**Six-axis arc welding robot arm for rental cells**

**Who and why**
- A rental firm lends welding cells to fabricators for weeks at a time. Operators change often, torches get bumped, and a dead arm earns nothing.
- It needs an arm that brings its own wire and survives hard use.

**Volume and cost**
- 1,000 arms a year.
- Factory cost up to €16,000 each, without controller and welding source.

**Performance**
- Reach 1,904 mm from the turning axis to the wrist centre.
- Payload 3 kg, with its centre of mass up to 100 mm ahead of the tool face and 50 mm off its axis.
- Main axes at least 150°/s, the other three at least 300°/s.
- The arm turns 180° each way from straight ahead.
- Repeatability ±0.1 mm at the wire tip.
- The front half metre of the forearm enters a gap 300 mm wide between frame members.

**Welding**
- 350 A at 60% duty, 1.2 mm wire, argon at 2 bar from a 6 mm hose.
- One 15 kg S 300 spool on board (300 mm across, 103 mm wide, 52 mm bore).
- A torch that strikes a fixture stops the arm.

**Fits onto**
- The cell's carriage: four M16 anchors on a 335 mm square.
- Tooling shared with the firm's other arms: eight M4 and a 4 mm dowel on a 56 mm circle.
- Three-phase 200 V, 2.8 kVA for the whole arm.

**Handling and service**
- At most 350 kg with a full spool, lifted by crane in one piece.
- A fitter with hand tools changes any motor at the customer's site within half a shift, without parting the arm at its joints.

**Environment**
- Indoors, among spatter, smoke and grinding dust.

**Maker**
- A robot builder with its own machining and assembly shop. Tooling must pay for itself within one year's arms. Assembly is by pairs of fitters with a crane.

**Design reasoning**

## What the joints must hold

I start with estimated link masses, still to be weighed: lower arm 47 kg, elbow casing 42, feeder 8, forearm 17, wrist 4, payload 3. The last five total 74 kg and give about 22 kg·m about the elbow, or 215 N·m. Stretched out level, the shoulder holds 47 × 0.39 + 74 × 0.785 + 22 = 98 kg·m, or 965 N·m. The payload puts 3 × 9.81 × (0.176 + 0.1) = 8.1 N·m on the bend axis. The wrist's own weight brings that to about 12.

Link lengths follow from the reach: 150 mm from turning axis to shoulder, 785 to the elbow, then 225 across and 942 along the forearm. 150 + 785 + √(225² + 942²) = 1,904 mm.

## Where cable, wire and motors go

| Question | Chosen | Rejected, and why |
|---|---|---|
| Torch cable | Along the roll axis, between two prongs and through the wrist | Outside: in a 300 mm gap a 248 mm forearm leaves 52 mm in all, and the loop gets torn off |
| Spool | On a post on the turning head | On the elbow: 17 kg × 0.785 m adds 131 N·m to the shoulder |
| Turn motor | 101 mm behind the axis, geared to a hollow centre wheel | On the axis: it blocks the harness, which would wind round the base |
| Wrist motors | Crosswise in the forearm's belly, with belts to the tip | Outside the prongs: 216 + 96 + 141 = 453 mm wide, with the twist motor's gearhead. Shafts through the roll axis would fill the cable's bore |
| Turn stop | A pawl that swings 13° aside | A fixed 32 mm stop against the head's 16 mm rib costs about 16° of the full turn |

The spool's place has a price: a 2 m wire conduit that bows out when the arm folds.

## Six drives

Motor torque × ratio × 0.8 efficiency gives what each joint can hold without end.

| Axis | Working | Rated, N·m | Holds, N·m |
|---|---|---|---|
| Turn | 11.5 × 105 × 0.8 = 966 | 950 | inertia only |
| Shoulder | 18.6 × 102.2 × 0.8 = 1,520 | 1,500 | 965 |
| Elbow | 6.4 × 102.2 × 0.8 = 523 | 520 | 215 |
| Roll | 1.27 × 80 × 0.8 = 81 | 70 | about 20 |
| Bend | 0.48 × 80 × 0.8 = 31 | 22, the reducer's limit | 12 |
| Twist | 0.48 × 51 × 0.8 = 20 | 6, held down for the mitre gears | 1.5 |

The three large reducers are bought cycloidal units for 1,170, 1,570 and 600 N·m, so each bears its joint's rated torque. The turn unit's main bearings take 4,500 N·m of tilt. Stretched out at rest, the arm puts 965 + 121 × 9.81 × 0.15 = 1,143 N·m on them. At the shoulder's 3,900 N·m peak the arm's sideways thrust comes on top, which is still to be tested. At 170 to 175°/s these motors run at 2,895 to 2,980 rpm, under their 3,000 limit.

Roll and bend use strain wave units. The roll unit's 46 mm bore carries a liner with a 40 mm way for the torch cable and the wrist wires.

The two wrist motors are the same type on the same slotted plate. One is 96 mm long and the other 141 mm with its gearhead, but their seats are only 164 mm apart, so the two cannot share one line. They stand 106 mm apart along the forearm.

## Play at the wire tip

Twist has the longest gear train. Its shaft runs in an eccentric cartridge, turned until the spur gears have 0.02 mm of play. Shims set the mitre gears to 0.03 mm. With the gearhead, that leaves 0.6 + 0.7 + 0.3 = 1.6 mrad. The contact tip stands 74 mm off the axis, so it can move 0.12 mm, or 0.06 each way.

## Iron behind, aluminium in front

Base, head and lower arm are ductile iron. The lower arm's slimmest section is roughly a 134 × 95 mm box with 8 mm walls. Even the full 3,900 N·m gives only about 32 MPa there, so stiffness decides: the same section in aluminium bends 2.4 times as far. The elbow casing, forearm and wrist are aluminium, because their weight hangs on the shoulder.

At 1,000 a year I expect sand patterns to pay back, though I haven't done that sum, and the cost aim rules out housings milled from solid. Sand asks for draft, up to 3 mm of stock on machined faces, and cores with a way out.

| Pieces | Material | Process |
|---|---|---|
| Base, turning head, lower arm | ductile iron | sand cast, milled |
| Elbow casing, fork, covers, yoke, wrist cap | A356 | sand cast, milled |
| Turn pinion, centre wheel, twist shaft and wheel | 42CrMo4 | turned, hobbed, hardened |
| Trunnion, cartridge, tool flange, mitre shaft | C45 | turned |
| Plates, hub covers, retainer, spool post | S235 | laser cut |
| Stop pawl | S355 | laser cut |
| Feeder box | DC01 sheet | laser cut; tray and lid folded |
| Spool shell and lid, cable bells | PP | injection moulded |
| Torch and feeder insulators | phenolic laminate, acetal | turned, cut |
| Tip holder, neck nut, gas nozzle | brass, copper | turned |

Motors, reducers, bearings, belts, mitre gears, feed unit, collision sensor and torch neck are bought.

## Current, signals and dirt

350 A at 60% duty heats like 270 A steady. The 60 mm² lead carries 4.5 A/mm². It is clipped outside the lower arm, where a burnt lead is quick to replace. Feed unit, spool and torch are insulated from the arm. The nut on the welding lead would be live and bare, so a push-on insulating boot grips it and covers nut, stud and lug down to the feeder's side. The collision sensor's break contact is wired back to the feeder socket in the base, and the controller must stop the arm when it opens.

The motor harness rises through the turn axis, with 720 mm free between its clips in base and head, and runs inside the lower arm. Its hub covers are halved so that they close round it after it is laid. The main gear rooms have lip seals and O-rings or gaskets, and the forearm's belly is closed by a grommet and plugs.

## Building and servicing

1. Turn reducer and centre gear go into the head, and the head onto the base.
2. Turn and shoulder motors follow, then the lower arm.
3. The elbow casing is built on the bench with its reducers and motors, then screwed on.
4. Fork, yoke, bend reducer, trunnion, twist gears and wrist motors follow.
5. Feeder, harness, covers, torch and spool come last.

The three large motors come out with their pinions by four screws each. The roll motor is bolted to the back of the elbow casing, with its belt behind the belt cover; the wrist motors sit behind the side covers. A 6 mm pin re-zeros the main axes; facing marks serve the wrist.

## Check against the brief

| Target | Verdict |
|---|---|
| Reach 1,904 mm | met |
| Payload 3 kg | static load met on every axis; acceleration to be tested |
| Speeds | turn and elbow met: 170 and 175°/s. The shoulder is geared for 170, but not shown to reach 150 under load: lifting the outstretched arm then takes 965 × 2.62 / 0.8 = 3,160 W from a 2,900 W motor. Its maker's torque curve must allow that, or the motor must grow. The others are set to 340, 340 and 520°/s, to be tested: their motors then run at about 4,500 rpm, the twist motor at up to 5,300 while the wrist bends at full speed, and are rated at 3,000 |
| 180° each way | met: the pawl stops the head at about 181° |
| ±0.1 mm | to be tested; twist alone can take 0.06 |
| 300 mm gap | met with the prongs square across it, 248 mm over the covers; missed if the forearm rolls inside, which sweeps about 316 mm. Do your seams need that roll? It would take a slimmer forearm |
| 350 A at 60% | to be tested: the tip holder's brass stub has only 38 mm², 7 A/mm² |
| Spool, gas, anchors, tool face | met: a 51.6 mm hub for the 52 mm bore, 6 mm hose from the base, four 18 mm holes 335 mm square, eight M4 and a 4 mm dowel on 56 mm |
| Collision stop | to be tested |
| 200 V, 2.8 kVA | average to be tested, peaks missed: the motors total 6.4 kW, so only the average can fit. Lifting the outstretched arm at 170°/s takes 965 × 2.97 / 0.8 = 3,580 W, so the cabinet needs a capacitor store for the peaks, sized from the work cycle |
| 350 kg | not shown until the arm is weighed with a full spool; I estimate 315 kg |
| Crane lift | missed: two M16 eyes bear 700 kg each, but the higher one is only 404 mm up, so the arm must be folded down or it tips. A bolt-on lifting frame must hook above the centre of mass and fit only over the folded arm; its height follows from weighing |
| Motor change | missed for want of props, and the half shift is still to be tested: the arm must be propped first, because each axis's brake sits in its motor. A dead motor can stop at any angle, so shoulder and elbow need props of adjustable length, fastened at both ends and sized with margin on 965 and 215 N·m |
| Spatter and dust | to be tested |
| €16,000 and tooling payback | not costed, which must be done before release; served by sand patterns, bought reducers, shared wrist motors and flat laser-cut parts |

Weak spots, of which I accept the last, while the first stays open:
- **Stop pawl.** The turn drive's 2,400 N·m peak puts 14.3 kN on it. With 64 mm of lever on a 15 × 32 mm section that is about 360 MPa, right at S355's yield. A full-speed run-in bends it, and pawl and pad are then renewed. It stays soft, because a hardened one would pass the blow on to the pivot and the cast base. Bending it right over takes 15 × 32² / 4 × 355 = 1,360 N·m, 1.5 times the drive's 14.3 × 64 = 915. Lugs and pivot must be worked out for the run-in, and a test at full speed must show that the pawl stops the outstretched arm. If it doesn't, pawl, pivot and lugs need larger sections.
- **Twist and bend are coupled.** The twist belt also runs when the wrist bends, so the controller turns the twist pulley by the bend's angle as well.

The model that follows has neither lifting frame nor props yet. Both must be in, and the pawl tested, before it is released. By then the cabinet must also have its capacitor store, and I need your answer on the gap, because a slimmer forearm means a new fork.

design.py (build123d, millimetres) builds the pieces and their assembly, and ends with product, the parts list, where each made piece names the folder of its shop programs. Its other words: bodies: what moves as one, the first standing still; joins: how the copies of a body hold; joints: a tree, each at 0 in the pose drawn; stops: copies that meet at the end of a range; couples: gears, screws, belts and cables; followers: pushed along until they touch; cables: drawn only; order: each copy with the way it comes from, and how far; show: about six seconds of the product at work; stands: false if it is held, hung or bolted down; mounted: what a wall, door or bench holds; pushed: stays until it is moved on; yearly: how many are made in a year; spec: the ratings, loads, sizes and flows of such a product; turn: leaves its place by turning; drives: what moves each axis; tools: tool points with their payload; harnesses: wires and cables with their ends, holds and runs, cut to length; tolerances: datums, sizes and fits that matter, by piece. Part 1 of 5:

FILE: design.py
"""Six-axis arc welding robot with a hollow forked upper arm: 1,904 mm reach, 3 kg payload."""

import functools
import math
from bisect import bisect
from collections import namedtuple
from itertools import accumulate

from build123d import *


# ---------------------------------------------------------------- Skeleton
# Each link has its own frame, on its axis: x forward, y to the robot's left, z up.
SHOULDER_X, SHOULDER_Z = 150, 505
LOWER_ARM = 785
ROLL_OFFSET = 225
UPPER_ARM = 942
FLANGE_X = 176
POSE = {"turn": -75, "shoulder": 47.5, "elbow": 1, "roll": 55, "bend": 64, "twist": -45}
LIMITS = {"turn": (-180, 180), "shoulder": (-110, 155), "elbow": (-145, 86), "roll": (-150, 150), "bend": (-90, 135), "twist": (-200, 200)}

HEAD = Rot(0, 0, 180)
BASE = HEAD * Rot(0, 0, -POSE["turn"])
ARM = HEAD * Pos(SHOULDER_X, 0, SHOULDER_Z) * Rot(0, POSE["shoulder"], 0)
CASING = ARM * Pos(0, 0, LOWER_ARM) * Rot(0, POSE["elbow"], 0)
FORK = CASING * Pos(0, 0, ROLL_OFFSET) * Rot(POSE["roll"], 0, 0)
YOKE = FORK * Pos(UPPER_ARM, 0, 0) * Rot(0, POSE["bend"], 0)
TOOL = YOKE * Rot(POSE["twist"], 0, 0)

# ---------------------------------------------------------------- Standards
PITCH = {3: 0.5, 4: 0.7, 5: 0.8, 6: 1, 8: 1.25, 10: 1.5, 12: 1.75, 16: 2}  # ISO 261
CLEARANCE = {3: 3.4, 4: 4.5, 5: 5.5, 6: 6.6, 8: 9, 10: 11, 12: 13.5}  # ISO 273 medium
CAP_HEAD = {3: (5.5, 2.5), 4: (7, 3), 5: (8.5, 4), 6: (10, 5), 8: (13, 6), 10: (16, 8), 12: (18, 10)}  # ISO 4762: head, key
WASHER = {5: (5.3, 10, 1), 6: (6.4, 12, 1.6)}  # ISO 7089: bore, outside, thickness
KEYWAY = {10: (3, 1.4), 14: (5, 2.3), 22: (6, 2.8), 35: (10, 3.3)}  # DIN 6885, by shaft: width, depth in the hub
STOCK = 3  # left on a casting where it is machined
PLAY, REGISTER_PLAY = 0.04, 0.02  # comes off a spigot, and off one that centres a motor or its reducer
LARGEST_BORED, LARGEST_POINTED = 100, 25  # wider seats are milled; thicker drills have a flat end
TIGHT, SNUG = 0.02, 0.01  # interference of a bearing's outer ring in aluminium, and of an inner ring
LEAD_IN = 0.6
RIM_BEVEL, CAST_EDGE = 1, 2  # break a casting's faced rims and its raw edges
BACKLASH = 0.06  # comes off each gear's teeth
DRILL_POINT = 140

# plane: the face that the heads bear on; grip: from there to the first thread
Bolts = namedtuple("Bolts", "plane points size length grip")
# plane: the face that the drill enters
Holes = namedtuple("Holes", "plane points d depth tap through ream", defaults=(False, True, False))
# plane: the floor of a round seat or facing; cored: what is open before the cut; mouth: height of its chamfer, if it is a fit
Seat = namedtuple("Seat", "plane d height cored mouth", defaults=(STOCK, 0, 0))
# plane: a round facing behind a wall, which a disc cutter reaches through a cored bore; the plane looks toward the spindle
BackFace = namedtuple("BackFace", "plane d cored height", defaults=(STOCK,))
# plane: the floor of an oblong facing; with a corner radius it is a pocket
Pad = namedtuple("Pad", "plane length width height radius", defaults=(STOCK, 0))
# plane: the face that a round-ended slot for a dowel lies in, along x
Slot = namedtuple("Slot", "plane length width depth")
# plane: the face under a cable clip's screw, x toward the cable
Clip = namedtuple("Clip", "plane d screw_length", defaults=(10,))
# land: the inner ring's outside
Bearing = namedtuple("Bearing", "bore outside width land")


# ---------------------------------------------------------------- Planes and patterns
def level(z, x=0, y=0, way=1):
    """A plane square to z, looking up or down."""
    return Plane((x, y, z), x_dir=(1, 0, 0), z_dir=(0, 0, way))


def across(y, x=0, z=0, way=1):
    """A plane square to y, looking left or right."""
    return Plane((x, y, z), x_dir=(1, 0, 0), z_dir=(0, way, 0))


def ahead(x, y=0, z=0, way=1):
    """A plane square to x, looking forward or back."""
    return Plane((x, y, z), x_dir=(0, 1, 0), z_dir=(way, 0, 0))


def moved(plane, x=0, y=0, z=0, turn=0):
    return Plane(plane.location * Pos(x, y, z) * Rot(0, 0, turn))


def flipped(plane, z=0):
    return Plane(plane.location * Pos(0, 0, z) * Rot(180, 0, 0))


def polar(r, angle):
    return r * math.cos(math.radians(angle)), r * math.sin(math.radians(angle))


def circle_of(d, count, first=0):
    return [polar(d / 2, first + 360 * k / count) for k in range(count)]


def corners(length, width, x=0, y=0):
    return [(x + i * length / 2, y + j * width / 2) for i, j in ((1, 1), (-1, 1), (-1, -1), (1, -1))]


# ---------------------------------------------------------------- Sketches
def outline(points):
    """A polygon; a third number rounds that corner."""
    with BuildSketch() as sketch:
        Polygon(*[p[:2] for p in points], align=None)
        for x, y, radius in (p for p in points if len(p) == 3):
            fillet(sketch.vertices().sort_by_distance((x, y, 0))[0], radius)
    return sketch.sketch


def oblong(x0, x1, y0, y1, radius=0):
    return outline([(x, y, radius) if radius else (x, y) for x, y in ((x0, y0), (x1, y0), (x1, y1), (x0, y1))])


def circles(d, points=((0, 0),)):
    with BuildSketch() as sketch:
        with Locations(*points):
            Circle(d / 2)
    return sketch.sketch


def slot(length, width):
    with BuildSketch() as sketch:
        SlotOverall(length, width)
    return sketch.sketch


def hexagon(flats):
    with BuildSketch() as sketch:
        RegularPolygon(flats / 2, 6, major_radius=False)
    return sketch.sketch


@functools.cache
def gear(module, teeth, backlash=BACKLASH):
    """Involute teeth of 20 degrees, one of them on +x."""
    pitch_r = module * teeth / 2
    base, root, tip = pitch_r * math.cos(math.radians(20)), pitch_r - 1.25 * module, pitch_r + module
    involute = lambda r: math.tan(math.acos(base / r)) - math.acos(base / r)
    half = lambda r: math.degrees((math.pi * module / 2 - backlash) / (2 * pitch_r) + involute(pitch_r) - involute(max(r, base)))
    start = max(base, root)
    flank = (start, (start + tip) / 2, tip)
    lines = []
    for k in range(teeth):
        at = lambda r, side, k=k: polar(r, 360 * k / teeth + side * half(r))
        for side in (-1, 1):
            lines.append(Edge.make_three_point_arc(*[at(r, side) for r in flank]))
            if start > root:
                lines.append(Edge.make_line(at(root, side), at(start, side)))
        lines += [Edge.make_line(at(tip, -1), at(tip, 1)), Edge.make_line(at(root, 1), at(root, -1, k + 1))]
    return Face(Wire(lines))


def meshed(angle, teeth, toward, other_teeth):
    """The angle of a gear that lies in the direction toward from a gear at angle."""
    return toward + 180 + 180 / other_teeth - (angle - toward) * teeth / other_teeth


# ---------------------------------------------------------------- Features, for use inside BuildPart
CUT, KEEP = Mode.SUBTRACT, Mode.INTERSECT


def slab(sketch, z0, z1, plane=Plane.XY, mode=Mode.ADD, edge=0):
    """Extrudes a sketch between two heights over a plane; edge rounds both rims."""
    with BuildPart() as piece:
        extrude(plane.offset(z0) * sketch, amount=z1 - z0, dir=plane.z_dir)
        if edge:
            rims = piece.edges().group_by(Axis(plane.origin, plane.z_dir))
            fillet(rims[0] + rims[-1], edge)
    add(piece.part, mode=mode)


def sideways(sketch, y0, y1, mode=Mode.ADD, edge=0):
    """Extrudes a side view (x, z) from y0 to y1."""
    slab(sketch, -y1, -y0, Plane.XZ, mode, edge)


def disc(d, z0, z1, plane=Plane.XY, mode=Mode.ADD, at=((0, 0),)):
    slab(circles(d, at), z0, z1, plane, mode)


def turned(profile, plane=Plane.XY, mode=Mode.ADD, at=((0, 0),)):
    """Revolves a profile of (diameter, height) points about a plane's normal."""
    with BuildPart() as piece:
        revolve(Plane.XZ * outline([(d / 2, *rest) for d, *rest in profile]), axis=Axis.Z)
    add([plane.location * Pos(x, y) * piece.part for x, y in at], mode=mode)


def blend(radius):
    """Fillets the seam that the last feature made."""
    fillet(edges(Select.NEW), radius)


def bevel_rim(face, d, side=1):
    """Bevels a casting's round rim, outside (1) or inside (-1), so that its facing runs out in a chamfer."""
    turned([(d - 2 * side * (STOCK + RIM_BEVEL), STOCK), (d + side, STOCK), (d + side, -RIM_BEVEL - 0.5)], face, CUT)


def ring(outer, inner, z0, z1, edge=0):
    """The profile of a ring, with chamfers outside if edge is given."""
    rim = [(outer - 2 * edge, z0), (outer, z0 + edge), (outer, z1 - edge), (outer - 2 * edge, z1)] if edge else [(outer, z0), (outer, z1)]
    return [(inner, z0), *rim, (inner, z1)]


def clear(bolts, depth=None):
    return Holes(bolts.plane, bolts.points, CLEARANCE[bolts.size], depth or bolts.grip)


def tapped(bolts, through=0):
    """The threads for bolts: blind, or through a wall of that thickness."""
    depth = through or math.ceil(bolts.length - bolts.grip + 1.5 * PITCH[bolts.size])
    return Holes(bolts.plane.offset(-bolts.grip), bolts.points, bolts.size, depth, True, bool(through))


def from_behind(holes):
    """The same through holes, drilled from their other end."""
    return holes._replace(plane=flipped(holes.plane, -holes.depth), points=[(x, -y) for x, y in holes.points])


def on(plane, feature):
    """A feature of a unit, seen from the link on which the unit sits at plane."""
    return feature._replace(plane=Plane(plane.location * feature.plane.location))


def drill_depth(holes):
    return holes.depth + 2 * PITCH[holes.d] if holes.tap else holes.depth


def machine(*cuts):
    """Cuts seats, facings, slots and holes."""
    for cut in cuts:
        if isinstance(cut, Pad):
            slab(oblong(-cut.length / 2, cut.length / 2, -cut.width / 2, cut.width / 2, cut.radius), 0, cut.height, cut.plane, CUT)
        elif isinstance(cut, Seat) and cut.mouth:
            turned([(0, 0), (cut.d, 0), (cut.d, cut.mouth - LEAD_IN), (cut.d + 2 * LEAD_IN, cut.mouth), (0, cut.mouth)], cut.plane, CUT)
        elif isinstance(cut, Seat):
            disc(cut.d, 0, cut.height, cut.plane, CUT)
        elif isinstance(cut, Slot):
            slab(slot(cut.length, cut.width), -cut.depth, 0, cut.plane, CUT)
            extrude(cut.plane * slot(cut.length + 2 * LEAD_IN, cut.width + 2 * LEAD_IN), amount=-LEAD_IN, taper=45, mode=CUT)
        elif isinstance(cut, BackFace):
            disc(cut.d, -cut.height, 0, cut.plane, CUT)
        elif cut.through or cut.d > LARGEST_POINTED:
            disc(cut.d, -cut.depth, 0, cut.plane, CUT, cut.points)
        else:
            core, deep = cut.d - PITCH[cut.d] if cut.tap else cut.d, drill_depth(cut)
            thread = [(cut.d, -cut.depth), (core, -cut.depth)] if cut.tap else []
            turned([(0, 0), (cut.d, 0), *thread, (core, -deep), (0, -deep - core / 2 / math.tan(math.radians(DRILL_POINT / 2)))], cut.plane, CUT, cut.points)


def clip_bolt(clip):
    return Bolts(clip.plane.offset(2), [(0, 0)], 6, clip.screw_length, 2)


def earth_bolt(plane):
    """The screw of a ring terminal, on a bare machined face."""
    return Bolts(plane.offset(1), [(0, 0)], 5, 8, 1)


def vent_bolt(plane):
    """The screw that is taken out while a gear room is greased."""
    return Bolts(plane, [(0, 0)], 6, 8, 0)


def stud_hole(plane, size, depth, through=False):
    return Holes(plane, [(0, 0)], size, depth, True, through)


def pin_hole(plane, d, depth, through=False):
    return Holes(plane, [(0, 0)], d, depth, False, through, True)


def zero_hole(plane, depth, through=False):
    """A main axis stands at zero when a 6 mm gauge pin passes through one link into the next."""
    return pin_hole(plane, 6, depth, through)


def zero_mark(plane):
    """Two of these face each other when a wrist axis is within a motor's turn of zero; the encoder gives the rest."""
    return Holes(plane, [(0, 0)], 3, 1, False, False)


# ---------------------------------------------------------------- Sculpted bodies
def section(x, y0, y1, z0, z1, n, mid, slope):
    """The outline across X at x: y0 to y1 wide at height mid, z0 to z1 high. n: 2 is an ellipse, 6 nearly square. Both halves lean in from mid by slope, the draft."""
    y, half, curves = (y0 + y1) / 2, (y1 - y0) / 2, []
    for high in (z1 - mid, z0 - mid):
        lean = slope * abs(high)
        turns = [k * math.pi / 400 for k in range(401)]
        rise = [abs(math.sin(t)) ** (2 / n) if 0 < k < 400 else 0 for k, t in enumerate(turns)]
        fine = [Vector(x, y + (half - lean * r) * math.copysign(abs(math.cos(t)) ** (2 / n), math.cos(t)), mid + high * r) for t, r in zip(turns, rise)]
        run = [0, *accumulate((b - a).length for a, b in zip(fine, fine[1:]))]
        spots = [(bisect(run, s := run[-1] * k / 12) - 1, s) for k in range(1, 12)]
        points = [fine[0], *(fine[i] + (fine[i + 1] - fine[i]) * ((s - run[i]) / (run[i + 1] - run[i])) for i, s in spots), fine[-1]]
        ways = [Vector(0, -lean, way * high).normalized() * (run[-1] / 12) for way in (1, -1)]
        curves.append(Edge.make_spline(points, ways, parameters=list(range(13)), scale=False))
    return Wire(curves)


def even(rows, count=12):
    """Rows at even steps, on curves that pass through the given ones and never overshoot them."""
    steps = [math.hypot(b[0] - a[0], max(abs(v - u) for u, v in zip(a[1:5], b[1:5]))) for a, b in zip(rows, rows[1:])]
    rates = [[(v - u) / h for u, v in zip(a, b)] for a, b, h in zip(rows, rows[1:], steps)]
    slopes = [rates[0], *([2 * p * q / (p + q) if p * q > 0 else 0 for p, q in zip(a, b)] for a, b in zip(rates, rates[1:])), rates[-1]]
    out = []
    for i in range(count):
        s, k = i * sum(steps) / (count - 1), 0
        while k < len(steps) - 1 and s > steps[k]:
            s, k = s - steps[k], k + 1
        t, h = s / steps[k], steps[k]
        out.append([(1 + 2 * t) * (1 - t) ** 2 * a + t * (1 - t) ** 2 * h * p + t * t * (3 - 2 * t) * b + t * t * (t - 1) * h * q
                    for a, b, p, q in zip(rows[k], rows[k + 1], slopes[k], slopes[k + 1])])
    return out


def body(rows, wall=0, at=Plane.XY, draft=2):
    """A smooth solid along X through rows (x, y0, y1, z0, z1, n, mid); with wall, the room inside it."""
    rows = [(x, y0 + wall, y1 - wall, z0 + wall, z1 - wall, n, mid) for x, y0, y1, z0, z1, n, mid in rows]
    return Solid.make_loft([at * section(*row, math.tan(math.radians(draft))) for row in even(rows)])


UPRIGHT = Plane((0, 0, 0), x_dir=(0, 0, 1), z_dir=(0, 1, 0))  # rows read (z, x0, x1, y0, y1, n, mid)


# ---------------------------------------------------------------- Two-stage cycloidal reducers
# z = 0 is the carrier's output face; +z leads to the motor. Three cranks swing two discs in a ring of pins.
# cheek: the carrier's output plate; bearing: radial depth and width of the two main bearings
Cyclo = namedtuple("Cyclo", "flange bolt_circle screw body carrier length cheek bearing bore pin_circle pins pin_d throw window module sun planet out_circle out_screw seat")
TURN_CYCLO = Cyclo(flange=254, bolt_circle=236, screw=10, body=216, carrier=180, length=72, cheek=28, bearing=(13, 16), bore=66, pin_circle=190, pins=52, pin_d=6,
                   throw=1.2, window=36, module=1.5, sun=48, planet=33, out_circle=150, out_screw=12, seat=52)
SHOULDER_CYCLO = TURN_CYCLO._replace(flange=250, bolt_circle=232, body=212, bearing=(11, 16), bore=32, pins=40, pin_d=8, throw=1.5, window=38, module=1.75, sun=17, planet=43)
ELBOW_CYCLO = Cyclo(flange=190, bolt_circle=175, screw=8, body=158, carrier=128, length=60, cheek=24, bearing=(11, 12), bore=24, pin_circle=140, pins=40, pin_d=6,
                    throw=1.1, window=27, module=1.25, sun=17, planet=43, out_circle=108, out_screw=10, seat=43)
CASE_FLANGE, CASE_NOSE, OUTPUT_SEAL = 20, 4.6, 7
GEAR_WIDTH = 9
LOWER_GEAR_BEARING, UPPER_GEAR_BEARING = Bearing(65, 85, 10, 73), Bearing(70, 90, 10, 78)  # 6813 and 6814, at the ends of the turn axis's centre gear
O_RING = 2.5
PINION_GAP = 4  # between an input pinion's hub and the motor's spigot


def crank_circle(c):
    return c.module * (c.sun + c.planet)


def cyclo_ratio(c):
    return 1 + c.pins * c.planet / c.sun


def race(c):
    return c.carrier + 2 * c.bearing[0]


def rear_cheek(c):
    """Where the carrier's plate on the motor's side begins."""
    return c.length - c.bearing[1]


def register_depth(c):
    return c.length - c.seat + 2


def disc_width(c):
    return (rear_cheek(c) - c.cheek - 1.2) / 2


def disc_height(c, k):
    return c.cheek + 0.1 + k * (disc_width(c) + 1)


def case_bolts(c):
    return Bolts(flipped(Plane.XY, c.seat - CASE_FLANGE), circle_of(c.bolt_circle, 12, 15), c.screw, 35, CASE_FLANGE)


def case_register(seat, c):
    depth = register_depth(c)
    return Seat(seat.offset(-depth), c.body, depth, c.body - 18, depth)


def motor_register(mount, m, wall, cored):
    """It is bored right through from the reducer's side, in one set-up with the reducer's own."""
    return Seat(flipped(mount, STOCK), m.spigot, wall + STOCK, cored, wall + STOCK)


def cored_register(z, c):
    """The start of a gear room's profile, from the case's seat at z to the ledge behind the register."""
    floor = z + register_depth(c)
    return [(0, z - STOCK), (c.body - 2 * STOCK, z - STOCK), (c.body - 2 * STOCK, floor - STOCK), (c.body - 18, floor - STOCK), (c.body - 18, floor + 6, 3)]


def carrier_bolts(c, grip=20):
    return Bolts(flipped(Plane.XY, -grip), [polar(c.out_circle / 2, post + step) for post in (60, 180, 300) for step in (-22, 0, 22)], c.out_screw, 35, grip)


def make_cyclo_case(c):
    spigot, groove = c.body - REGISTER_PLAY, c.seat + 3
    with BuildPart() as case:
        turned([(race(c), CASE_NOSE), (c.body, CASE_NOSE), (c.body, c.seat - CASE_FLANGE), (c.flange, c.seat - CASE_FLANGE), (c.flange, c.seat), (spigot, c.seat),
                (spigot, groove), (c.body - 4, groove), (c.body - 4, groove + 3.4), (spigot, groove + 3.4), (spigot, c.length - 1), (c.body - 2, c.length),
                (race(c), c.length), (race(c), rear_cheek(c)), (c.pin_circle, rear_cheek(c)), (c.pin_circle, c.cheek), (race(c), c.cheek)])
        disc(c.pin_d, c.cheek, rear_cheek(c), at=circle_of(c.pin_circle, c.pins))
        machine(clear(case_bolts(c)))
    return case.part


def make_main_bearing(c):
    with BuildPart() as bearing:
        turned(ring(race(c), c.carrier + 0.02, 0, c.bearing[1], 0.5))
    return bearing.part


def make_output_seal(c):
    return make_shaft_seal(c.carrier, race(c), OUTPUT_SEAL, 2.2)


def make_carrier(c):
    with BuildPart() as carrier:
        turned(ring(c.carrier - PLAY, c.bore, 0, c.cheek, 0.6))
        disc(c.window - 2 * c.throw - 1, c.cheek, rear_cheek(c), at=circle_of(crank_circle(c), 3, 60))
        turned(ring(c.carrier - PLAY, c.bore, rear_cheek(c), c.length, 0.6))
        disc(c.window - 8, 0, c.length, mode=CUT, at=circle_of(crank_circle(c), 3))
        if c is TURN_CYCLO:
            disc(LOWER_GEAR_BEARING.outside, c.length - LOWER_GEAR_BEARING.width, c.length, mode=CUT)
            disc(LOWER_GEAR_BEARING.outside - 6, c.length - LOWER_GEAR_BEARING.width - 1, c.length, mode=CUT)
        machine(tapped(carrier_bolts(c), c.cheek - 1))
    return carrier.part


def make_crank(c):
    with BuildPart() as crank:
        disc(c.window - 8.06, 2, c.length + 1)
        for k, side in enumerate((1, -1)):
            disc(c.window - 0.06, disc_height(c, k), disc_height(c, k) + disc_width(c), at=[(side * c.throw, 0)])
        slab(gear(c.module, c.planet), c.length + 1, c.length + 1 + GEAR_WIDTH)
    return crank.part


def make_cycloidal_disc(c):
    def flank(t):
        """The path of a pin's centre round the disc, moved in by the pin's radius."""
        r, e, n = c.pin_circle / 2, c.throw, c.pins
        centre = Vector(r * math.cos(t) - e * math.cos(n * t), r * math.sin(t) - e * math.sin(n * t))
        normal = Vector(r * math.cos(t) - e * n * math.cos(n * t), r * math.sin(t) - e * n * math.sin(n * t)).normalized()
        return centre - normal * (c.pin_d / 2 + 0.08)

    lobes = c.pins - 1
    with BuildPart() as plate:
        slab(Face(Wire([Edge.make_spline([flank(math.tau * (k + i / 14) / lobes) for i in range(15)]) for k in range(lobes)])), 0, disc_width(c))
        disc(c.window, 0, disc_width(c), mode=CUT, at=circle_of(crank_circle(c), 6))
        disc(c.bore + 4, 0, disc_width(c), mode=CUT)
    return plate.part


def keyway(shaft, z0, z1):
    """In a hub, on its +x side."""
    width, depth = KEYWAY[shaft]
    slab(oblong(0, shaft / 2 + depth, -width / 2, width / 2), z0, z1, mode=CUT)


def fitted_key(shaft, z0, z1):
    """The key that a bought shaft comes with."""
    width, depth = KEYWAY[shaft]
    slab(oblong(0, shaft / 2 + depth - 0.3, 0.01 - width / 2, width / 2 - 0.01), z0, z1)


def end_bolt(m, face, motor_z):
    """The screw that draws a pinion, whose free end is at face, onto a motor's shaft."""
    grip = motor_z - m.shaft_length - face
    return Bolts(flipped(Plane.XY, face), [(0, 0)], m.end_screw, 5 * math.ceil((grip + 10) / 5), grip)


def make_input_pinion(c, m, motor_z):
    shaft_end, hub = motor_z - m.shaft_length, c.length + GEAR_WIDTH + 2
    with BuildPart() as pinion:
        slab(gear(c.module, c.sun), c.length + 0.5, hub)
        turned(ring(m.shaft + 14, 0, hub, motor_z - SPIGOT - PINION_GAP, 1))
        keyway(m.shaft, shaft_end, motor_z)
        machine(Seat(level(shaft_end), m.shaft, mouth=m.shaft_length - SPIGOT - PINION_GAP), clear(end_bolt(m, c.length + 0.5, motor_z)))
    return pinion.part


# ---------------------------------------------------------------- AC servo motors
# z = 0 is the flange's face; the shaft points to -z, the terminal box to +y.
Servo = namedtuple("Servo", "square flange spigot bolt_circle screw shaft shaft_length end_screw stack brake length cap box")
TURN_MOTOR = Servo(square=130, flange=12, spigot=110, bolt_circle=145, screw=8, shaft=22, shaft_length=45, end_screw=5, stack=165, brake=220, length=262, cap=104, box=42)
SHOULDER_MOTOR = Servo(square=180, flange=18, spigot=114.3, bolt_circle=200, screw=12, shaft=35, shaft_length=58, end_screw=8, stack=130, brake=182, length=226, cap=122, box=44)
ELBOW_MOTOR = TURN_MOTOR._replace(stack=105, brake=135, length=168, box=22)
ROLL_MOTOR = Servo(square=80, flange=8, spigot=70, bolt_circle=90, screw=6, shaft=14, shaft_length=45, end_screw=0, stack=70, brake=104, length=132, cap=70, box=10)
WRIST_MOTOR = Servo(square=60, flange=6, spigot=50, bolt_circle=70, screw=4, shaft=10, shaft_length=29, end_screw=0, stack=50, brake=76, length=96, cap=54, box=3)
SPIGOT = 3
MOTOR_BEARING = 8  # its width


def motor_bolts(m, thread=None):
    return Bolts(Plane.XY.offset(m.flange), circle_of(m.bolt_circle, 4, 45), m.screw, m.flange + thread if thread else 5 * math.ceil((m.flange + 1.4 * m.screw) / 5), m.flange)


def octagon(width, height, corner, radius=4):
    x, y = width / 2, height / 2
    return outline([(i * a, j * b, radius) for i, j in ((1, 1), (-1, 1), (-1, -1), (1, -1)) for a, b in ((x, y - corner), (x - corner, y))[::i * j]])


def stator_size(m):
    """Outside, bore, start and end."""
    return round(0.84 * m.square), round(0.52 * m.square), MOTOR_BEARING + 2, m.stack - MOTOR_BEARING - 2


def box_start(m):
    """Where the terminal box begins."""
    return m.brake - (2 if m is ELBOW_MOTOR else 20)


def motor_sockets(m):
    """The mouths of the power and the encoder socket; z is the way the plug comes out."""
    if m.end_screw:
        return [level(box_start(m) - (0.5 if m is ELBOW_MOTOR else 6), side * (m.box / 2 + 1), (m.square + m.box) / 2 + 1, -1) for side in (-1, 1)]
    return [across(m.square / 2 + m.box + (0 if m is WRIST_MOTOR else 2), 0, z) for z in (m.brake - 10, m.length - 12)]


def make_motor_frame(m):
    outside, _, z0, z1 = stator_size(m)
    half = m.square / 2
    with BuildPart() as frame:
        slab(octagon(m.square, m.square, 0.09 * m.square, 2), 0, m.flange)
        slab(octagon(m.square, m.square, 0.23 * m.square), m.flange, m.stack)
        disc(2.2 * m.screw, m.flange, m.stack, mode=CUT, at=motor_bolts(m).points)  # flutes for the key
        slab(oblong(-half - 1, half + 1, -half - 1, half + 1) - octagon(m.square - 3, m.square - 3, 0.23 * m.square), m.flange + 0.15 * m.stack, 0.68 * m.stack, mode=CUT)
        turned(ring(m.spigot - REGISTER_PLAY, 0, -SPIGOT, 1, 0.5))
        disc(outside, z0, z1, mode=CUT)
        disc(m.shaft + 16, 0, m.stack, mode=CUT)
        disc(m.shaft + 1, -SPIGOT, 0, mode=CUT)
        machine(clear(motor_bolts(m)))
    return frame.part


def make_stator(m):
    outside, bore, z0, z1 = stator_size(m)
    head = (z1 - z0) / 8  # the windings' end turns
    with BuildPart() as stator:
        turned(ring(outside, bore, z0 + head, z1 - head))
        turned(ring(outside - 6, bore + 4, z0 + 0.5, z1 - 0.5, 1.5))
    return stator.part


def make_rotor(m):
    _, bore, z0, z1 = stator_size(m)
    with BuildPart() as rotor:
        turned(ring(m.shaft - 0.02, 0, -m.shaft_length, m.stack, 0.6))
        disc(m.shaft + 4, MOTOR_BEARING + 0.05, m.stack - MOTOR_BEARING - 0.05)
        disc(bore - 1.2, z0 + (z1 - z0) / 8, z1 - (z1 - z0) / 8)  # magnets
        disc(0.6 * m.shaft, m.stack, m.brake + 8)
        disc(0.6 * m.cap, m.stack + 3, m.stack + 7)  # brake lining
        disc(0.5 * m.cap, m.brake + 6, m.brake + 8)  # code disc
        fitted_key(m.shaft, 3 - m.shaft_length, -12)
        if m.end_screw:
            machine(shaft_thread(m))
    return rotor.part


def shaft_thread(m):
    return stud_hole(flipped(Plane.XY, -m.shaft_length), m.end_screw, 18, True)


def make_motor_bearing(m):
    with BuildPart() as bearing:
        turned(ring(m.shaft + 16, m.shaft + 0.03, 0, MOTOR_BEARING, 0.5))
    return bearing.part


def make_brake(m):
    width = m.cap + 4 if m is SHOULDER_MOTOR else m.square - 2
    with BuildPart() as brake:
        slab(octagon(width, width, (0.12 if m is SHOULDER_MOTOR else 0.29) * width), m.stack, m.brake)
        disc(2.2 * m.screw, m.stack, m.brake, mode=CUT, at=motor_bolts(m).points)
        disc(0.6 * m.cap + 3, m.stack, m.stack + 7.3, mode=CUT)
        disc(0.6 * m.shaft + 3, m.stack, m.brake, mode=CUT)
    return brake.part


def make_encoder(m):
    width = m.cap + 4 if m is SHOULDER_MOTOR else m.square - 2
    with BuildPart() as encoder:
        slab(octagon(m.cap, m.cap, (0.12 if m is SHOULDER_MOTOR else 0.26) * m.cap, 6), m.brake, m.length)
        fillet(encoder.edges().group_by(Axis.Z)[-1], 4)
        side = 0.27 * m.square
        slab(oblong(-side, side, m.cap / 2 - 12, m.square / 2 + m.box, 1.5), m.brake, m.length - 3)
        slab(oblong(-side, side, width / 2, m.square / 2 + m.box, 1.5), box_start(m), m.brake)
        if m is WRIST_MOTOR:
            for mouth, (u, v) in zip(motor_sockets(m), ((7.2, 5.1), (5.2, 3.7))):  # Mini-Fit and Micro-Fit, 2 x 3
                slab(oblong(-u, u, -v, v), -2.5, 0, mouth, CUT)
        else:
            for mouth, d in zip(motor_sockets(m), (23, 17) if m.box > 30 else (16, 12)):  # sealed round sockets
                disc(d, -8, 0, mouth)
        if m is not WRIST_MOTOR:
            disc(7, m.length, m.length + 2, at=circle_of(0.78 * m.cap, 4, 45))  # the cap's screws
        disc(0.7 * m.cap, m.brake, m.length - 8, mode=CUT)
    return encoder.part


# ---------------------------------------------------------------- Toothed belts, HTD 5M, 9 wide
Belt = namedtuple("Belt", "teeth driver driven")
ROLL_BELT, BEND_BELT, TWIST_BELT = Belt(81, 30, 48), Belt(210, 24, 24), Belt(168, 24, 24)
BELT_PITCH, BELT_WIDTH, BELT_BACK, BELT_LAND, BELT_TOOTH = 5, 9, 1.17, 0.57, 1.8
GROOVE_D, GROOVE_DEPTH = 3.4, 2.2
PULLEY_HALF, PULLEY_RIM, PULLEY_HUB = 5.5, 6.5, 14.5  # heights from the belt's middle


def pitch_radius(teeth):
    return teeth * BELT_PITCH / math.tau


def belt_span(belt):
    """The distance between the pulleys, and the angle by which the runs close."""
    r1, r2, slant = pitch_radius(belt.driver), pitch_radius(belt.driven), 0
    for _ in range(20):
        span = (belt.teeth * BELT_PITCH - r1 * (math.pi + 2 * slant) - r2 * (math.pi - 2 * slant)) / (2 * math.cos(slant))
        slant = math.asin((r1 - r2) / span)
    return span, slant


def belt_point(belt, s, h):
    """The point s along the pitch line, clockwise from the top of the driver, and h outside it."""
    (span, a), r1, r2 = belt_span(belt), pitch_radius(belt.driver), pitch_radius(belt.driven)
    run, wrap = span * math.cos(a), r2 * (math.pi - 2 * a)
    if s < run:
        return (r1 + h) * math.sin(a) + s * math.cos(a), (r1 + h) * math.cos(a) - s * math.sin(a)
    if s < run + wrap:
        t = math.pi / 2 - a - (s - run) / r2
        return span + (r2 + h) * math.cos(t), (r2 + h) * math.sin(t)
    if (s := s - run - wrap) < run:
        return span + (r2 + h) * math.sin(a) - s * math.cos(a), -(r2 + h) * math.cos(a) - s * math.sin(a)
    t = a - math.pi / 2 - (s - run) / r1
    return (r1 + h) * math.cos(t), (r1 + h) * math.sin(t)


def groove_angles(belt):
    """The angles at which the driver and the driven pulley take the belt's teeth."""
    span, slant = belt_span(belt)
    x1, y1 = belt_point(belt, (belt.teeth - 0.5) * BELT_PITCH, 0)
    x2, y2 = belt_point(belt, (math.ceil(span * math.cos(slant) / BELT_PITCH) + 0.5) * BELT_PITCH, 0)
    return math.degrees(math.atan2(y1, x1)), math.degrees(math.atan2(y2, x2 - span))


def make_belt(belt):
    span, slant = belt_span(belt)
    r1, r2 = (pitch_radius(n) + BELT_BACK for n in belt[1:])
    tooth = [(-1.4, 0), (-0.7, BELT_TOOTH), (0.7, BELT_TOOTH), (1.4, 0)]
    inside = [belt_point(belt, (k + 0.5) * BELT_PITCH + u, -BELT_LAND - h) for k in range(belt.teeth) for u, h in tooth]
    (x1, y1), (x2, y2) = (r1 * math.sin(slant), r1 * math.cos(slant)), (span + r2 * math.sin(slant), r2 * math.cos(slant))
    with BuildPart() as loop:
        with BuildLine() as back:
            Line((x1, y1), (x2, y2))
            ThreePointArc((x2, y2), (span + r2, 0), (x2, -y2))
            Line((x2, -y2), (x1, -y1))
            ThreePointArc((x1, -y1), (-r1, 0), (x1, y1))
        slab(Face(back.wire(), [Wire.make_polygon(inside)]), -BELT_WIDTH / 2, BELT_WIDTH / 2)
    return loop.part


def pulley_teeth(teeth):
    tip = pitch_radius(teeth) - BELT_LAND - 0.04
    with BuildSketch() as sketch:
        Circle(tip)
        with PolarLocations(tip - GROOVE_DEPTH + 4, teeth):
            SlotOverall(8, GROOVE_D, mode=CUT)
    return sketch.sketch


def pulley_screws(bore):
    """The two set screws in a pulley's hub; z points outward from each screw's top."""
    return [Plane(Rot(0, 0, angle) * ahead(bore / 2 + 5, 0, (PULLEY_RIM + PULLEY_HUB) / 2).location) for angle in (120, 240)]


def make_pulley(teeth, bore, phase=0):
    """The key carries the torque and the set screws hold it along the shaft; phase is the angle from the keyway to a groove."""
    with BuildPart() as pulley:
        slab(pulley_teeth(teeth), -PULLEY_HALF, PULLEY_HALF, moved(Plane.XY, turn=phase))
        for z in (-PULLEY_RIM, PULLEY_HALF):
            disc(round(2 * pitch_radius(teeth)) + 4, z, z + PULLEY_RIM - PULLEY_HALF)
        disc(bore + 12, PULLEY_RIM, PULLEY_HUB)
        disc(bore, -PULLEY_RIM, PULLEY_HUB, mode=CUT)
        keyway(bore, -PULLEY_RIM, PULLEY_HUB)
        for plane in pulley_screws(bore):
            disc(4, -6, 2, plane, CUT)
    return pulley.part


# ---------------------------------------------------------------- Standard parts
@functools.cache
def make_cap_screw(size, length):
    head, key = CAP_HEAD[size]
    with BuildPart() as screw:
        turned([(0, -length), (size - 0.9, -length), (size, 0.5 - length), (size, 0), (head, 0), (head, 0.9 * size), (0.9 * head, size), (0, size)])
        slab(hexagon(key), 0.45 * size, size, mode=CUT)
    return screw.part


def make_shoulder_screw():
    """ISO 7379, 16 x 30, M12."""
    with BuildPart() as screw:
        turned([(0, -18), (11, -18), (12, -17.5), (12, 0), (16 - PLAY, 0), (16 - PLAY, 30), (24, 30), (24, 40.5), (23, 41), (0, 41)])
        slab(hexagon(8), 35, 41, mode=CUT)
    return screw.part


def make_set_screw(size, length):
    with BuildPart() as screw:
        turned([(0, -length), (size - 0.9, -length), (size, 0.5 - length), (size, 0), (0, 0)])
        slab(hexagon(size / 2), -size / 2, 0, mode=CUT)
    return screw.part


def make_turned(profile):
    with BuildPart() as piece:
        turned(profile)
    return piece.part


def make_washer(size):
    bore, outside, thickness = WASHER[size]
    return make_turned(ring(outside, bore, 0, thickness))


def make_dowel(d, length):
    return make_turned(ring(d, 0, 0, length, 0.3))


def make_inner_ring(b):
    return make_turned([(b.bore + 0.6, 0), (b.land, 0), (b.land, b.width), (b.bore + 0.6, b.width), (b.bore, b.width - 0.3), (b.bore, 0.3)])


def make_outer_ring(b):
    return make_turned(ring(b.outside, b.land + 0.1, 0, b.width, 0.3))


def make_o_ring(bore, cord):
    with BuildPart() as seal:
        Torus((bore + cord) / 2, cord / 2)
    return seal.part


def make_shaft_seal(shaft, outside, width, under=0.3):
    """DIN 3760 A; its free lip is so much under the shaft's size."""
    return make_turned([(outside - 1, 0), (outside, 1), (outside, width), (outside - 5, width), (outside - 5, 2.5), (shaft + 6, 2.5),
                        (shaft + 6, width - 0.5), (shaft + 4, width - 0.5), (shaft - under, 0.7 * width), (shaft + 4, 0)])


def make_slim_seal(shaft, outside, width):
    """Type G, with one lip and no spring."""
    return make_turned([(outside - 0.6, 0), (outside, 0.5), (outside, width), (outside - 3, width), (outside - 3, 1.5), (shaft + 4, 1.5),
                        (shaft + 1.5, width - 0.3), (shaft - 0.3, 0.75 * width), (shaft + 2.5, 0)])


EYE_THREAD, EYE_LENGTH = 16, 27


def make_eye_bolt():
    """DIN 580 M16."""
    with BuildPart() as eye:
        turned([(0, -EYE_LENGTH), (14, -EYE_LENGTH), (EYE_THREAD, 1 - EYE_LENGTH), (EYE_THREAD, 0), (35, 0), (35, 6), (20, 12), (0, 12)])
        with Locations(across(0, 0, 33)):
            Torus(25.5, 6)
    return eye.part


BUFFER_D, BUFFER_HEIGHT, BUFFER_STUD = 40, 30, 12


def make_buffer(d=BUFFER_D, height=BUFFER_HEIGHT, size=8, stud=BUFFER_STUD):
    return make_turned([(0, -stud), (size, -stud), (size, 0), (d, 0), (d, height, 2), (0, height)])


def make_stop_bush():
    """Rubber on a steel tube of 20 mm, to be struck from the side."""
    return make_turned(ring(BUFFER_D, 12.2, 0, BUFFER_HEIGHT, 2))


def make_grease_nipple():
    """DIN 71412 A, M6."""
    with BuildPart() as nipple:
        turned([(0, -5), (6, -5), (6, 4), (4.5, 7), (4.5, 8), (6.5, 10), (4, 12), (0, 12)])
        slab(hexagon(8), 0, 3.5)
    return nipple.part


def clip_centre(d):
    """Where a clip's cable lies, from the foot of its screw."""
    return d / 2 + 9, 0, d / 2 + 2


@functools.cache
def make_clip(d):
    x, _, z = clip_centre(d)
    with BuildPart() as clip:
        slab(outline([(-7.5, -7.5, 6), (x, -7.5), (x, 7.5), (-7.5, 7.5, 6)]), 0, 2)
        disc(d + 3.9, -7.5, 7.5, across(0, x, z))
        disc(d, -7.5, 7.5, across(0, x, z + 0.02), CUT)
        disc(CLEARANCE[6], 0, 2, mode=CUT)
    return clip.part


GLAND_THREAD, GLAND_SHANK, GLAND_HEIGHT = 32, 11, 26


def seam():
    """Where a split gland or its nut snaps shut round the cable."""
    slab(oblong(0, 30, -0.05, 0.05), -GLAND_SHANK, GLAND_HEIGHT, mode=CUT)


def make_gland(cable):
    with BuildPart() as gland:
        turned([(26, -GLAND_SHANK), (GLAND_THREAD, -GLAND_SHANK), (GLAND_THREAD, 8), (36, 8), (36, GLAND_HEIGHT, 7), (cable, GLAND_HEIGHT), (cable, GLAND_HEIGHT - 10), (26, GLAND_HEIGHT - 14)])
        slab(hexagon(38) - circles(30), 0, 5)
        seam()
    return gland.part


def make_gland_nut():
    with BuildPart() as nut:
        add(make_lock_nut(GLAND_THREAD, 38, 5))
        seam()
    return nut.part


def make_lock_nut(thread, flats, height):
    with BuildPart() as nut:
        slab(hexagon(flats), 0, height)
        disc(thread, 0, height, mode=CUT)
    return nut.part


# ---------------------------------------------------------------- Base
FOOT, FOOT_HOLES, FOOT_HEIGHT = 375, 335, 24  # four M16 anchors
PEDESTAL_D, PEDESTAL_STEP, PEDESTAL_TOP = 330, 100, 168
TURN_OUTPUT = level(112)  # the deck that the turn reducer's carrier stands on
DECK_UNDER = flipped(TURN_OUTPUT, -carrier_bolts(TURN_CYCLO).grip)
BOX_END, BOX_WIDTH, BOX_HEIGHT, BOX_WALL = -270, 220, 140, 9  # connector box
BOX_FACE = ahead(BOX_END, 0, 10 + BOX_HEIGHT / 2, -1)
PLATE_BOLTS = Bolts(Plane.XY.offset(6), corners(BOX_WIDTH - 24, BOX_HEIGHT - 24), 5, 16, 6)
GUARD_D, GUARD_BORE, GUARD_COLLAR, GUARD_TIGHT = 60, 52, 64, 0.08  # tube round the harness
BASE_CLIP = Clip(moved(level(56, -110, 21.5, -1), turn=90), 25)
BASE_EARTH = earth_bolt(moved(DECK_UNDER, *polar(TURN_CYCLO.out_circle / 2, 120)))
BASE_DRAIN = moved(DECK_UNDER, crank_circle(TURN_CYCLO) / 2)  # old grease leaves here, after it has passed the reducer
# A rib under the head throws a pawl over against one of two padded lugs, so that the stop allows 181 degrees each way.
# The pawl bears the drive's peak; a run-in at full speed bends its free half over the lug, and it is then renewed with its pad
PAWL_WAY, PAWL_RADIUS, PAWL_SWING = 250, 160, 13
PAWL, PAWL_WIDTH, PAWL_LENGTH, PAWL_REST = 15, 32, 139, 58  # the last two from the pivot: to the tip, to the pads
PAWL_PIVOT, PIVOT_D, PIVOT_SUNK, PIVOT_BOSS = Plane(Rot(0, 0, PAWL_WAY) * ahead(PAWL_RADIUS, 0, 50).location), 16, 14, 34
PAWL_PAD_D, PAWL_PAD, PAWL_PAD_THREAD, PAWL_PAD_STUD = 20, 8, 6, 10
PAWL_LUG, PAWL_LUG_OUT = 36, 12  # its thickness, and how far it stands out beyond its pad's middle
PAWL_LUGS = [Plane(moved(PAWL_PIVOT, turn=side * PAWL_SWING).location * ahead(-side * (PAWL_WIDTH / 2 + PAWL_PAD), PAWL_REST, PAWL_PAD_D / 2 + CAST_EDGE, side).location) for side in (1, -1)]
TURN_ZERO_WAY = 205
TURN_ZERO = polar(172, TURN_ZERO_WAY)
PIVOT_CUTS = [Seat(PAWL_PIVOT.offset(-PIVOT_SUNK), PIVOT_D, PIVOT_SUNK), stud_hole(PAWL_PIVOT, 12, PIVOT_BOSS, True)]
FLOOR_D, FLOOR_SHEET, FLOOR_SEAT = 300, 2, level(9, way=-1)  # a plate shuts the base below, and the harness's loop slides on it
FLOOR_BOLTS = Bolts(level(FLOOR_SHEET), circle_of(FLOOR_D - 16, 4, 45), 5, 12, FLOOR_SHEET)
BASE_HOLES = [stud_hole(lug, PAWL_PAD_THREAD, PAWL_PAD_STUD + 2) for lug in PAWL_LUGS]
ANCHOR_HOLES = Holes(level(0, way=-1), corners(FOOT_HOLES, FOOT_HOLES), 18, FOOT_HEIGHT + 2 + STOCK)
BASE_CUTS = [Pad(level(0, way=-1), FOOT + 10, FOOT + 10),
             Seat(DECK_UNDER, 182, cored=GUARD_D - 6),
             Seat(DECK_UNDER.offset(-21), GUARD_D, 21, GUARD_D - 6, 21),
             on(TURN_OUTPUT, clear(carrier_bolts(TURN_CYCLO))),
             ANCHOR_HOLES,
             Seat(BASE_CLIP.plane, 26), tapped(clip_bolt(BASE_CLIP)), tapped(BASE_EARTH), stud_hole(BASE_DRAIN, 6, carrier_bolts(TURN_CYCLO).grip + STOCK, True),
             zero_hole(level(PEDESTAL_TOP - 2, *TURN_ZERO), 10), on(FLOOR_SEAT, tapped(FLOOR_BOLTS, 12)),
             Seat(TURN_OUTPUT.offset(4), 204, cored=TURN_CYCLO.carrier - 6),
             Seat(TURN_OUTPUT, TURN_CYCLO.carrier, 4, GUARD_D - 6, 4),
             *[Seat(level(FOOT_HEIGHT + 2, x, y), 40) for x, y in corners(FOOT_HOLES, FOOT_HOLES)],
             Pad(BOX_FACE, BOX_WIDTH + 10, BOX_HEIGHT + 10), on(BOX_FACE, tapped(PLATE_BOLTS))]


@functools.cache
def base_casting():
    deck, under, w, h = TURN_OUTPUT.origin.Z, DECK_UNDER.origin.Z, BOX_WIDTH / 2, BOX_HEIGHT / 2
    with BuildPart() as base:
        slab(oblong(-FOOT / 2, FOOT / 2, -FOOT / 2, FOOT / 2, 20), -STOCK, FOOT_HEIGHT, edge=2)
        turned([(0, FOOT_HEIGHT), (34, FOOT_HEIGHT), (34, FOOT_HEIGHT + 1.5), (33 - 2 * STOCK, FOOT_HEIGHT + 2 + STOCK), (0, FOOT_HEIGHT + 2 + STOCK)], at=corners(FOOT_HOLES, FOOT_HOLES))
        turned([(0, 10), (PEDESTAL_D + 30, 10), (PEDESTAL_D + 30, FOOT_HEIGHT), (PEDESTAL_D + 4, FOOT_HEIGHT, 10), (PEDESTAL_D, PEDESTAL_STEP, 5),
                (PEDESTAL_D - 20, PEDESTAL_STEP + 1, 4), (PEDESTAL_D - 22, PEDESTAL_TOP, 3), (0, PEDESTAL_TOP)])
        slab(oblong(-w, w, -h, h, 14), -165, STOCK, BOX_FACE)
        blend(4)
        # the flat that the pawl swings on, and its lugs
        slab(oblong(-52, 52, 30, 76, 8), -24, 0, PAWL_PIVOT, edge=CAST_EDGE)
        slab(oblong(-60, 60, -20, 90, 8), 0, 30, PAWL_PIVOT, CUT, CAST_EDGE)
        for lug, side in zip(PAWL_LUGS, (1, -1)):
            slab(oblong(-30, PAWL_PAD_D / 2 + 1, *sorted((-44 * side, PAWL_LUG_OUT * side)), 4), -PAWL_LUG, 0, lug, edge=CAST_EDGE)
            blend(CAST_EDGE)
        slab(outline([(-26, -10), (10, -10, 9), (10, 10, 9), (-26, 10)]), -22, 0, moved(level(PEDESTAL_TOP - 2, *TURN_ZERO), turn=TURN_ZERO_WAY), edge=CAST_EDGE)  # lug for the zeroing pin
        # the well for the reducer, and the room for the harness under the deck
        turned([(0, deck + STOCK), (174, deck + STOCK), (174, deck + 4 + STOCK), (198, deck + 4 + STOCK), (202, deck - 2, 4), (280, deck - 2, 8), (284, PEDESTAL_TOP), (0, PEDESTAL_TOP)], mode=CUT)
        turned([(0, -STOCK), (306, -STOCK), (302, under + 2, 12), (184, under + 2, 3), (178, under - STOCK), (0, under - STOCK)], mode=CUT)
        disc(GUARD_D - 6, 0, PEDESTAL_TOP, mode=CUT)
        slab(oblong(-44, 44, -26, 50, 8), -16, -4, PAWL_PIVOT, edge=CAST_EDGE)  # the wall behind the flat
        turned([(0, -PIVOT_BOSS), (32, -PIVOT_BOSS, 5), (44, -14), (0, -14)], PAWL_PIVOT)
        disc(34, -12, 0, FLOOR_SEAT, at=circle_of(FLOOR_D, 4, 45))
        room = oblong(BOX_WALL - w, w - BOX_WALL, BOX_WALL - h, h - BOX_WALL, 6) - circles(20, PLATE_BOLTS.points)
        slab(room, -96, STOCK, BOX_FACE, CUT)
        slab(oblong(-85, 85, FOOT_HEIGHT + 2, under - 8, 12), BOX_END + 60, -100, Plane.YZ, CUT)
        turned([(0, -42), (22, -42), (16, STOCK), (0, STOCK)], BASE_CLIP.plane)
    return base.part


def make_base():
    with BuildPart() as base:
        add(base_casting())
        machine(*BASE_CUTS, *PIVOT_CUTS, *BASE_HOLES)
    return base.part


def make_base_floor():
    return make_drilled(ring(FLOOR_D, 0, 0, FLOOR_SHEET), clear(FLOOR_BOLTS))


# ---------------------------------------------------------------- Turning head
TABLE_D, TABLE_LOW, TABLE_TOP = 396, 172, 210
DRUM_D, DECK_Z, HEAD_WALL = 284, 286, 12
BARREL_D, BARREL_RIM, WELL_D = 296, 20, 258
SHOULDER_FACE_Y, SHOULDER_MOTOR_Y = -160, -10
SHOULDER_AXIS = across(0, SHOULDER_X, SHOULDER_Z)
SHOULDER_CASE = SHOULDER_AXIS.offset(SHOULDER_FACE_Y)
SHOULDER_MOUNT = SHOULDER_AXIS.offset(SHOULDER_MOTOR_Y)
SHOULDER_SEAT = flipped(SHOULDER_CASE, SHOULDER_CYCLO.seat)
TURN_MODULE, TURN_PINION, CENTRE_WHEEL = 1.5, 35, 100
TURN_MOTOR_X = -TURN_MODULE * (TURN_PINION + CENTRE_WHEEL) / 2
TURN_MOUNT = level(DECK_Z + 6, TURN_MOTOR_X)
TURN_SEAT = flipped(TURN_OUTPUT, TURN_CYCLO.seat)
TURN_SEAL = (GUARD_D, 80, 8)
SEAL_SEAT = level(DECK_Z - 4, way=-1)
GEAR_BEARING_SEAT, GEAR_FLOAT = SEAL_SEAT.offset(10), 0.5
GEAR_BOSS, GEAR_BOSS_D = GEAR_BEARING_SEAT.offset(UPPER_GEAR_BEARING.width + 1), 108
SHOULDER_ZERO = (8, 173)  # from the shoulder's axis, forward and up
COLUMN = [(204, -110, 160, -125, 152, 2.2, 10), (260, -100, 180, -116, 150, 2.5, 10), (330, -80, 218, -104, 142, 2.8, 10),
          (400, -60, 258, -104, 120, 3, 0), (460, -40, 284, -104, 85, 3, -15), (530, -20, 290, -104, 16, 3, -45)]
SCOOP = [(300, 560), (276, 470, 80), (215, 378, 150), (135, 300, 70), (20, 304, 50), (14, 560)]
# A rib backs the free edge of the skirt's far wall, and goes down through the deck to the turn reducer's seat
EDGE_RIB, EDGE_RIB_X = [(-124, 190), (-124, DECK_Z), (-122, 300, 40), (-105, 370, 40), (-105, 400), (-86, 400), (-64, DECK_Z - 6), (-94, 190)], (42, 62)
EYES = [level(404, -16, 128), moved(level(TABLE_TOP + 22, -54, -170), turn=-18)]
EYE_POST_CORE = [(0, -188), (46, -188, 12), (40, -44, 12), (0, -44)]  # the near eye's post is hollow, and open to the gear room
POST_Y, POST_X, POST_WIDTH, POST = 132, -163, 145, 10
POST_BOLTS = Bolts(across(POST_Y + POST), corners(104, 84, POST_X - 3, -310), 10, 25, POST)
HEAD_CLIPS = [Clip(ahead(14.5, -21.5, DECK_Z + 24, -1), 25), Clip(moved(level(DECK_Z + 6, 41, -146), turn=180), 20), Clip(level(DECK_Z + 6, -18, -146), 14)]
SHOULDER_BUFFERS = [level(307, -108, -148), ahead(110, -152, 280)]
HEAD_GREASE, HEAD_VENTS = ([level(DECK_Z + 4, -64, y), Plane(SHOULDER_AXIS.location * Rot(0, 0, angle) * ahead(BARREL_D / 2 + 2, 0, -50).location)]
                           for y, angle in ((-100, -155), (92, -125)))
VENT_FACING = 22  # the spot face under a vent screw
DECK_VENT_SEAT, BARREL_VENT_SEAT = (Seat(vent, VENT_FACING) for vent in HEAD_VENTS)
TURN_SEAL_CUT = Seat(SEAL_SEAT, TURN_SEAL[1], 10, 66, 10)

HEAD_CUTS = [Seat(TURN_SEAT, 280, cored=TURN_CYCLO.body - 6),
             case_register(TURN_SEAT, TURN_CYCLO),
             on(TURN_OUTPUT, tapped(case_bolts(TURN_CYCLO))),
             Seat(GEAR_BOSS, 114, cored=84), Seat(GEAR_BEARING_SEAT, UPPER_GEAR_BEARING.outside, UPPER_GEAR_BEARING.width + 1, 66, UPPER_GEAR_BEARING.width + 1),
             zero_hole(level(TABLE_TOP - HEAD_WALL, *TURN_ZERO, -1), HEAD_WALL, True),
             Pad(TURN_MOUNT, TURN_MOTOR.square + 6, TURN_MOTOR.square + 6, radius=14),
             Seat(TURN_MOUNT.offset(-4), TURN_MOTOR.spigot, 4, 56, 4),
             on(TURN_MOUNT, tapped(motor_bolts(TURN_MOTOR), 18)), DECK_VENT_SEAT,
             Seat(SHOULDER_SEAT, BARREL_D + 4, cored=SHOULDER_CYCLO.body - 6),
             case_register(SHOULDER_SEAT, SHOULDER_CYCLO), zero_hole(moved(SHOULDER_SEAT, *SHOULDER_ZERO, -2), 26, True),
             on(SHOULDER_CASE, tapped(case_bolts(SHOULDER_CYCLO))),
             Seat(SHOULDER_MOUNT, 244, cored=108),
             motor_register(SHOULDER_MOUNT, SHOULDER_MOTOR, 18, 108),
             on(SHOULDER_MOUNT, tapped(motor_bolts(SHOULDER_MOTOR), 18)),
             Pad(across(POST_Y, POST_X, 308), POST_WIDTH + 10, 146, radius=12), tapped(POST_BOLTS, 18)]
HEAD_HOLES = [*[stud_hole(eye, EYE_THREAD, EYE_LENGTH + 3) for eye in EYES], *[tapped(clip_bolt(c)) for c in HEAD_CLIPS],
              *[stud_hole(b, 8, BUFFER_STUD + 2) for b in SHOULDER_BUFFERS], *[stud_hole(g, 6, 18, True) for g in HEAD_GREASE + HEAD_VENTS]]


def head_column():
    """The turntable, and the skirt that leans forward from it to the shoulder, scooped out under the motor."""
    with BuildPart() as column:
        turned([(0, TABLE_TOP - HEAD_WALL), (TABLE_D - 24, TABLE_TOP - HEAD_WALL, 6), (TABLE_D - 22, TABLE_LOW, 3), (TABLE_D, TABLE_LOW, 3), (TABLE_D - 2, TABLE_TOP, 12), (0, TABLE_TOP)])
        add(body(COLUMN, at=UPRIGHT))
        blend(14)
        add(body(COLUMN, HEAD_WALL, at=UPRIGHT), mode=CUT)
        slab(outline([(-200, -200), (48, -200), (48, 100, 10), (-16, 100), (-16, 200), (-200, 200)]), DECK_Z - 2, 600, mode=CUT)
        slab(oblong(-200, 48, 0, 200), 390, 600, mode=CUT)
        sideways(outline(SCOOP), BARREL_RIM - 6, 200, CUT)
    return column.part


@functools.cache
def head_casting():
    seat, far = TURN_SEAT.origin.Z, SHOULDER_SEAT.origin.Y
    with BuildPart() as floor:
        add(body(COLUMN, HEAD_WALL / 2, at=UPRIGHT))
        slab(oblong(0, 300, -200, 200), DECK_Z - HEAD_WALL, DECK_Z, mode=KEEP)
    with BuildPart() as skirt_room:
        add(body(COLUMN, HEAD_WALL, at=UPRIGHT))
        slab(oblong(20, 300, -200, 200) - circles(GEAR_BOSS_D + HEAD_WALL), TABLE_TOP - 2, DECK_Z - HEAD_WALL, mode=KEEP)
    with BuildPart() as head:
        add(head_column())
        turned([(0, seat - STOCK), (270, seat - STOCK), (272, TABLE_TOP - HEAD_WALL + 1, 8), (330, TABLE_TOP - HEAD_WALL + 1), (330, TABLE_TOP - 1), (DRUM_D + 2, TABLE_TOP - 1, 12), (DRUM_D, DECK_Z, 10), (0, DECK_Z)])
        add(floor.part)
        turned([(0, far - STOCK), (BARREL_D, far - STOCK), (BARREL_D, -30, 60), (BARREL_D - 12, BARREL_RIM, 6), (WELL_D, BARREL_RIM, 5), (WELL_D - 2, 0), (0, 0)], SHOULDER_AXIS)
        sideways(oblong(SHOULDER_X - 38, SHOULDER_X + 40, 630, 690, 8), far + 2, far + 28, edge=3)  # lug for the zeroing pin
        blend(2.5)
        bevel_rim(SHOULDER_SEAT, BARREL_D)
        slab(octagon(TURN_MOTOR.square + 2, TURN_MOTOR.square + 2, 12), -18, STOCK, TURN_MOUNT, edge=CAST_EDGE)
        turned([(0, -200), (104, -200), (104, -195), (74, -195, 14), (64, -16, 8), (40, -12, 3), (38, 0), (0, 0)], EYES[0])
        sideways(outline([(-20, 206), (-20, 392), (-68, 392, 14), (-76, 206)]), 118, 134, edge=4)  # rib behind the eye's post
        turned([(0, -40), (42, -40), (38, 0), (0, 0)], EYES[1])
        # the pad for the spool post, on two webs
        sideways(outline([(-40, 204), (-150, 204), (POST_X - POST_WIDTH / 2, 225, 15), (POST_X - POST_WIDTH / 2, 374, 12), (-90, 374, 12), (-88, 280, 10), (-40, 280)]), POST_Y - 18, POST_Y - 2, edge=CAST_EDGE)
        sideways(oblong(POST_X - POST_WIDTH / 2 + 3, -93, 244, 371, 9), POST_Y - 4, POST_Y + STOCK)
        slab(outline([(-60, POST_Y - 10), (-228, POST_Y - 10), (-128, 30)]), 232, 244, edge=CAST_EDGE)
        # posts for the cable clips
        sideways(outline([(36, DECK_Z - 4), (54, DECK_Z - 4), (52, DECK_Z + 34, 10), (14.5, DECK_Z + 34), (14.5, DECK_Z + 14), (36, DECK_Z + 14, 4)]), -32, -13)
        for clip in HEAD_CLIPS[1:]:
            x, y, z = clip.plane.origin
            slab(oblong(x - 8, x + 8, y - 9, y + 34, 7), TABLE_TOP - 4, z)
        turned([(0, -102), (42, -102), (38, 0), (0, 0)], SHOULDER_BUFFERS[0])
        x, y, z = SHOULDER_BUFFERS[1].origin
        sideways(outline([(x - 52, TABLE_TOP - 6), (x - 16, TABLE_TOP - 6), (x, TABLE_TOP + 16), (x, z + 20, 3), (x - 26, z + 20, 10)]), y - 16, y + 18, edge=CAST_EDGE)
        for nipple, vent in zip(HEAD_GREASE, HEAD_VENTS):
            disc(18, -10, 0, nipple)
            disc(18, -10, STOCK, vent)
        slab(oblong(130, TABLE_D / 2 - 6, -8, 8), TABLE_LOW + 1, TABLE_TOP - 8, moved(Plane.XY, turn=PAWL_WAY - 180))  # rib for the stop pawl
        # gear rooms; the ledge lies 4 under the head of the turn pinion's screw
        ledge, boss, bearing = seat + register_depth(TURN_CYCLO) + 6, GEAR_BOSS.origin.Z - STOCK, GEAR_BEARING_SEAT.origin.Z - STOCK
        turned([*cored_register(seat, TURN_CYCLO), (DRUM_D - 2 * HEAD_WALL, ledge, 4), (DRUM_D - 2 * HEAD_WALL, DECK_Z - HEAD_WALL, 8), (GEAR_BOSS_D + 2, DECK_Z - HEAD_WALL, 4), (GEAR_BOSS_D, boss),
                (84, boss), (84, bearing), (66, bearing), (66, DECK_Z + 12), (0, DECK_Z + 12)], mode=CUT)
        add(skirt_room.part, mode=CUT)
        slab(outline(EDGE_RIB), *EDGE_RIB_X, Plane.YZ, edge=3)
        turned(EYE_POST_CORE, EYES[0], CUT)
        disc(64, ledge + 6 - TURN_MOUNT.origin.Z, STOCK, TURN_MOUNT, CUT)
        turned([*cored_register(far, SHOULDER_CYCLO), (BARREL_D - 26, far + register_depth(SHOULDER_CYCLO) + 6, 8), (BARREL_D - 26, SHOULDER_MOTOR_Y - 18, 8),
                (108, SHOULDER_MOTOR_Y - 18), (108, SHOULDER_MOTOR_Y + STOCK), (238, SHOULDER_MOTOR_Y + STOCK), (240, SHOULDER_MOTOR_Y - 2), (WELL_D - 1, SHOULDER_MOTOR_Y - 2, 5),
                (WELL_D + 1, BARREL_RIM + 1), (0, BARREL_RIM + 1)], SHOULDER_AXIS, CUT)
    return head.part
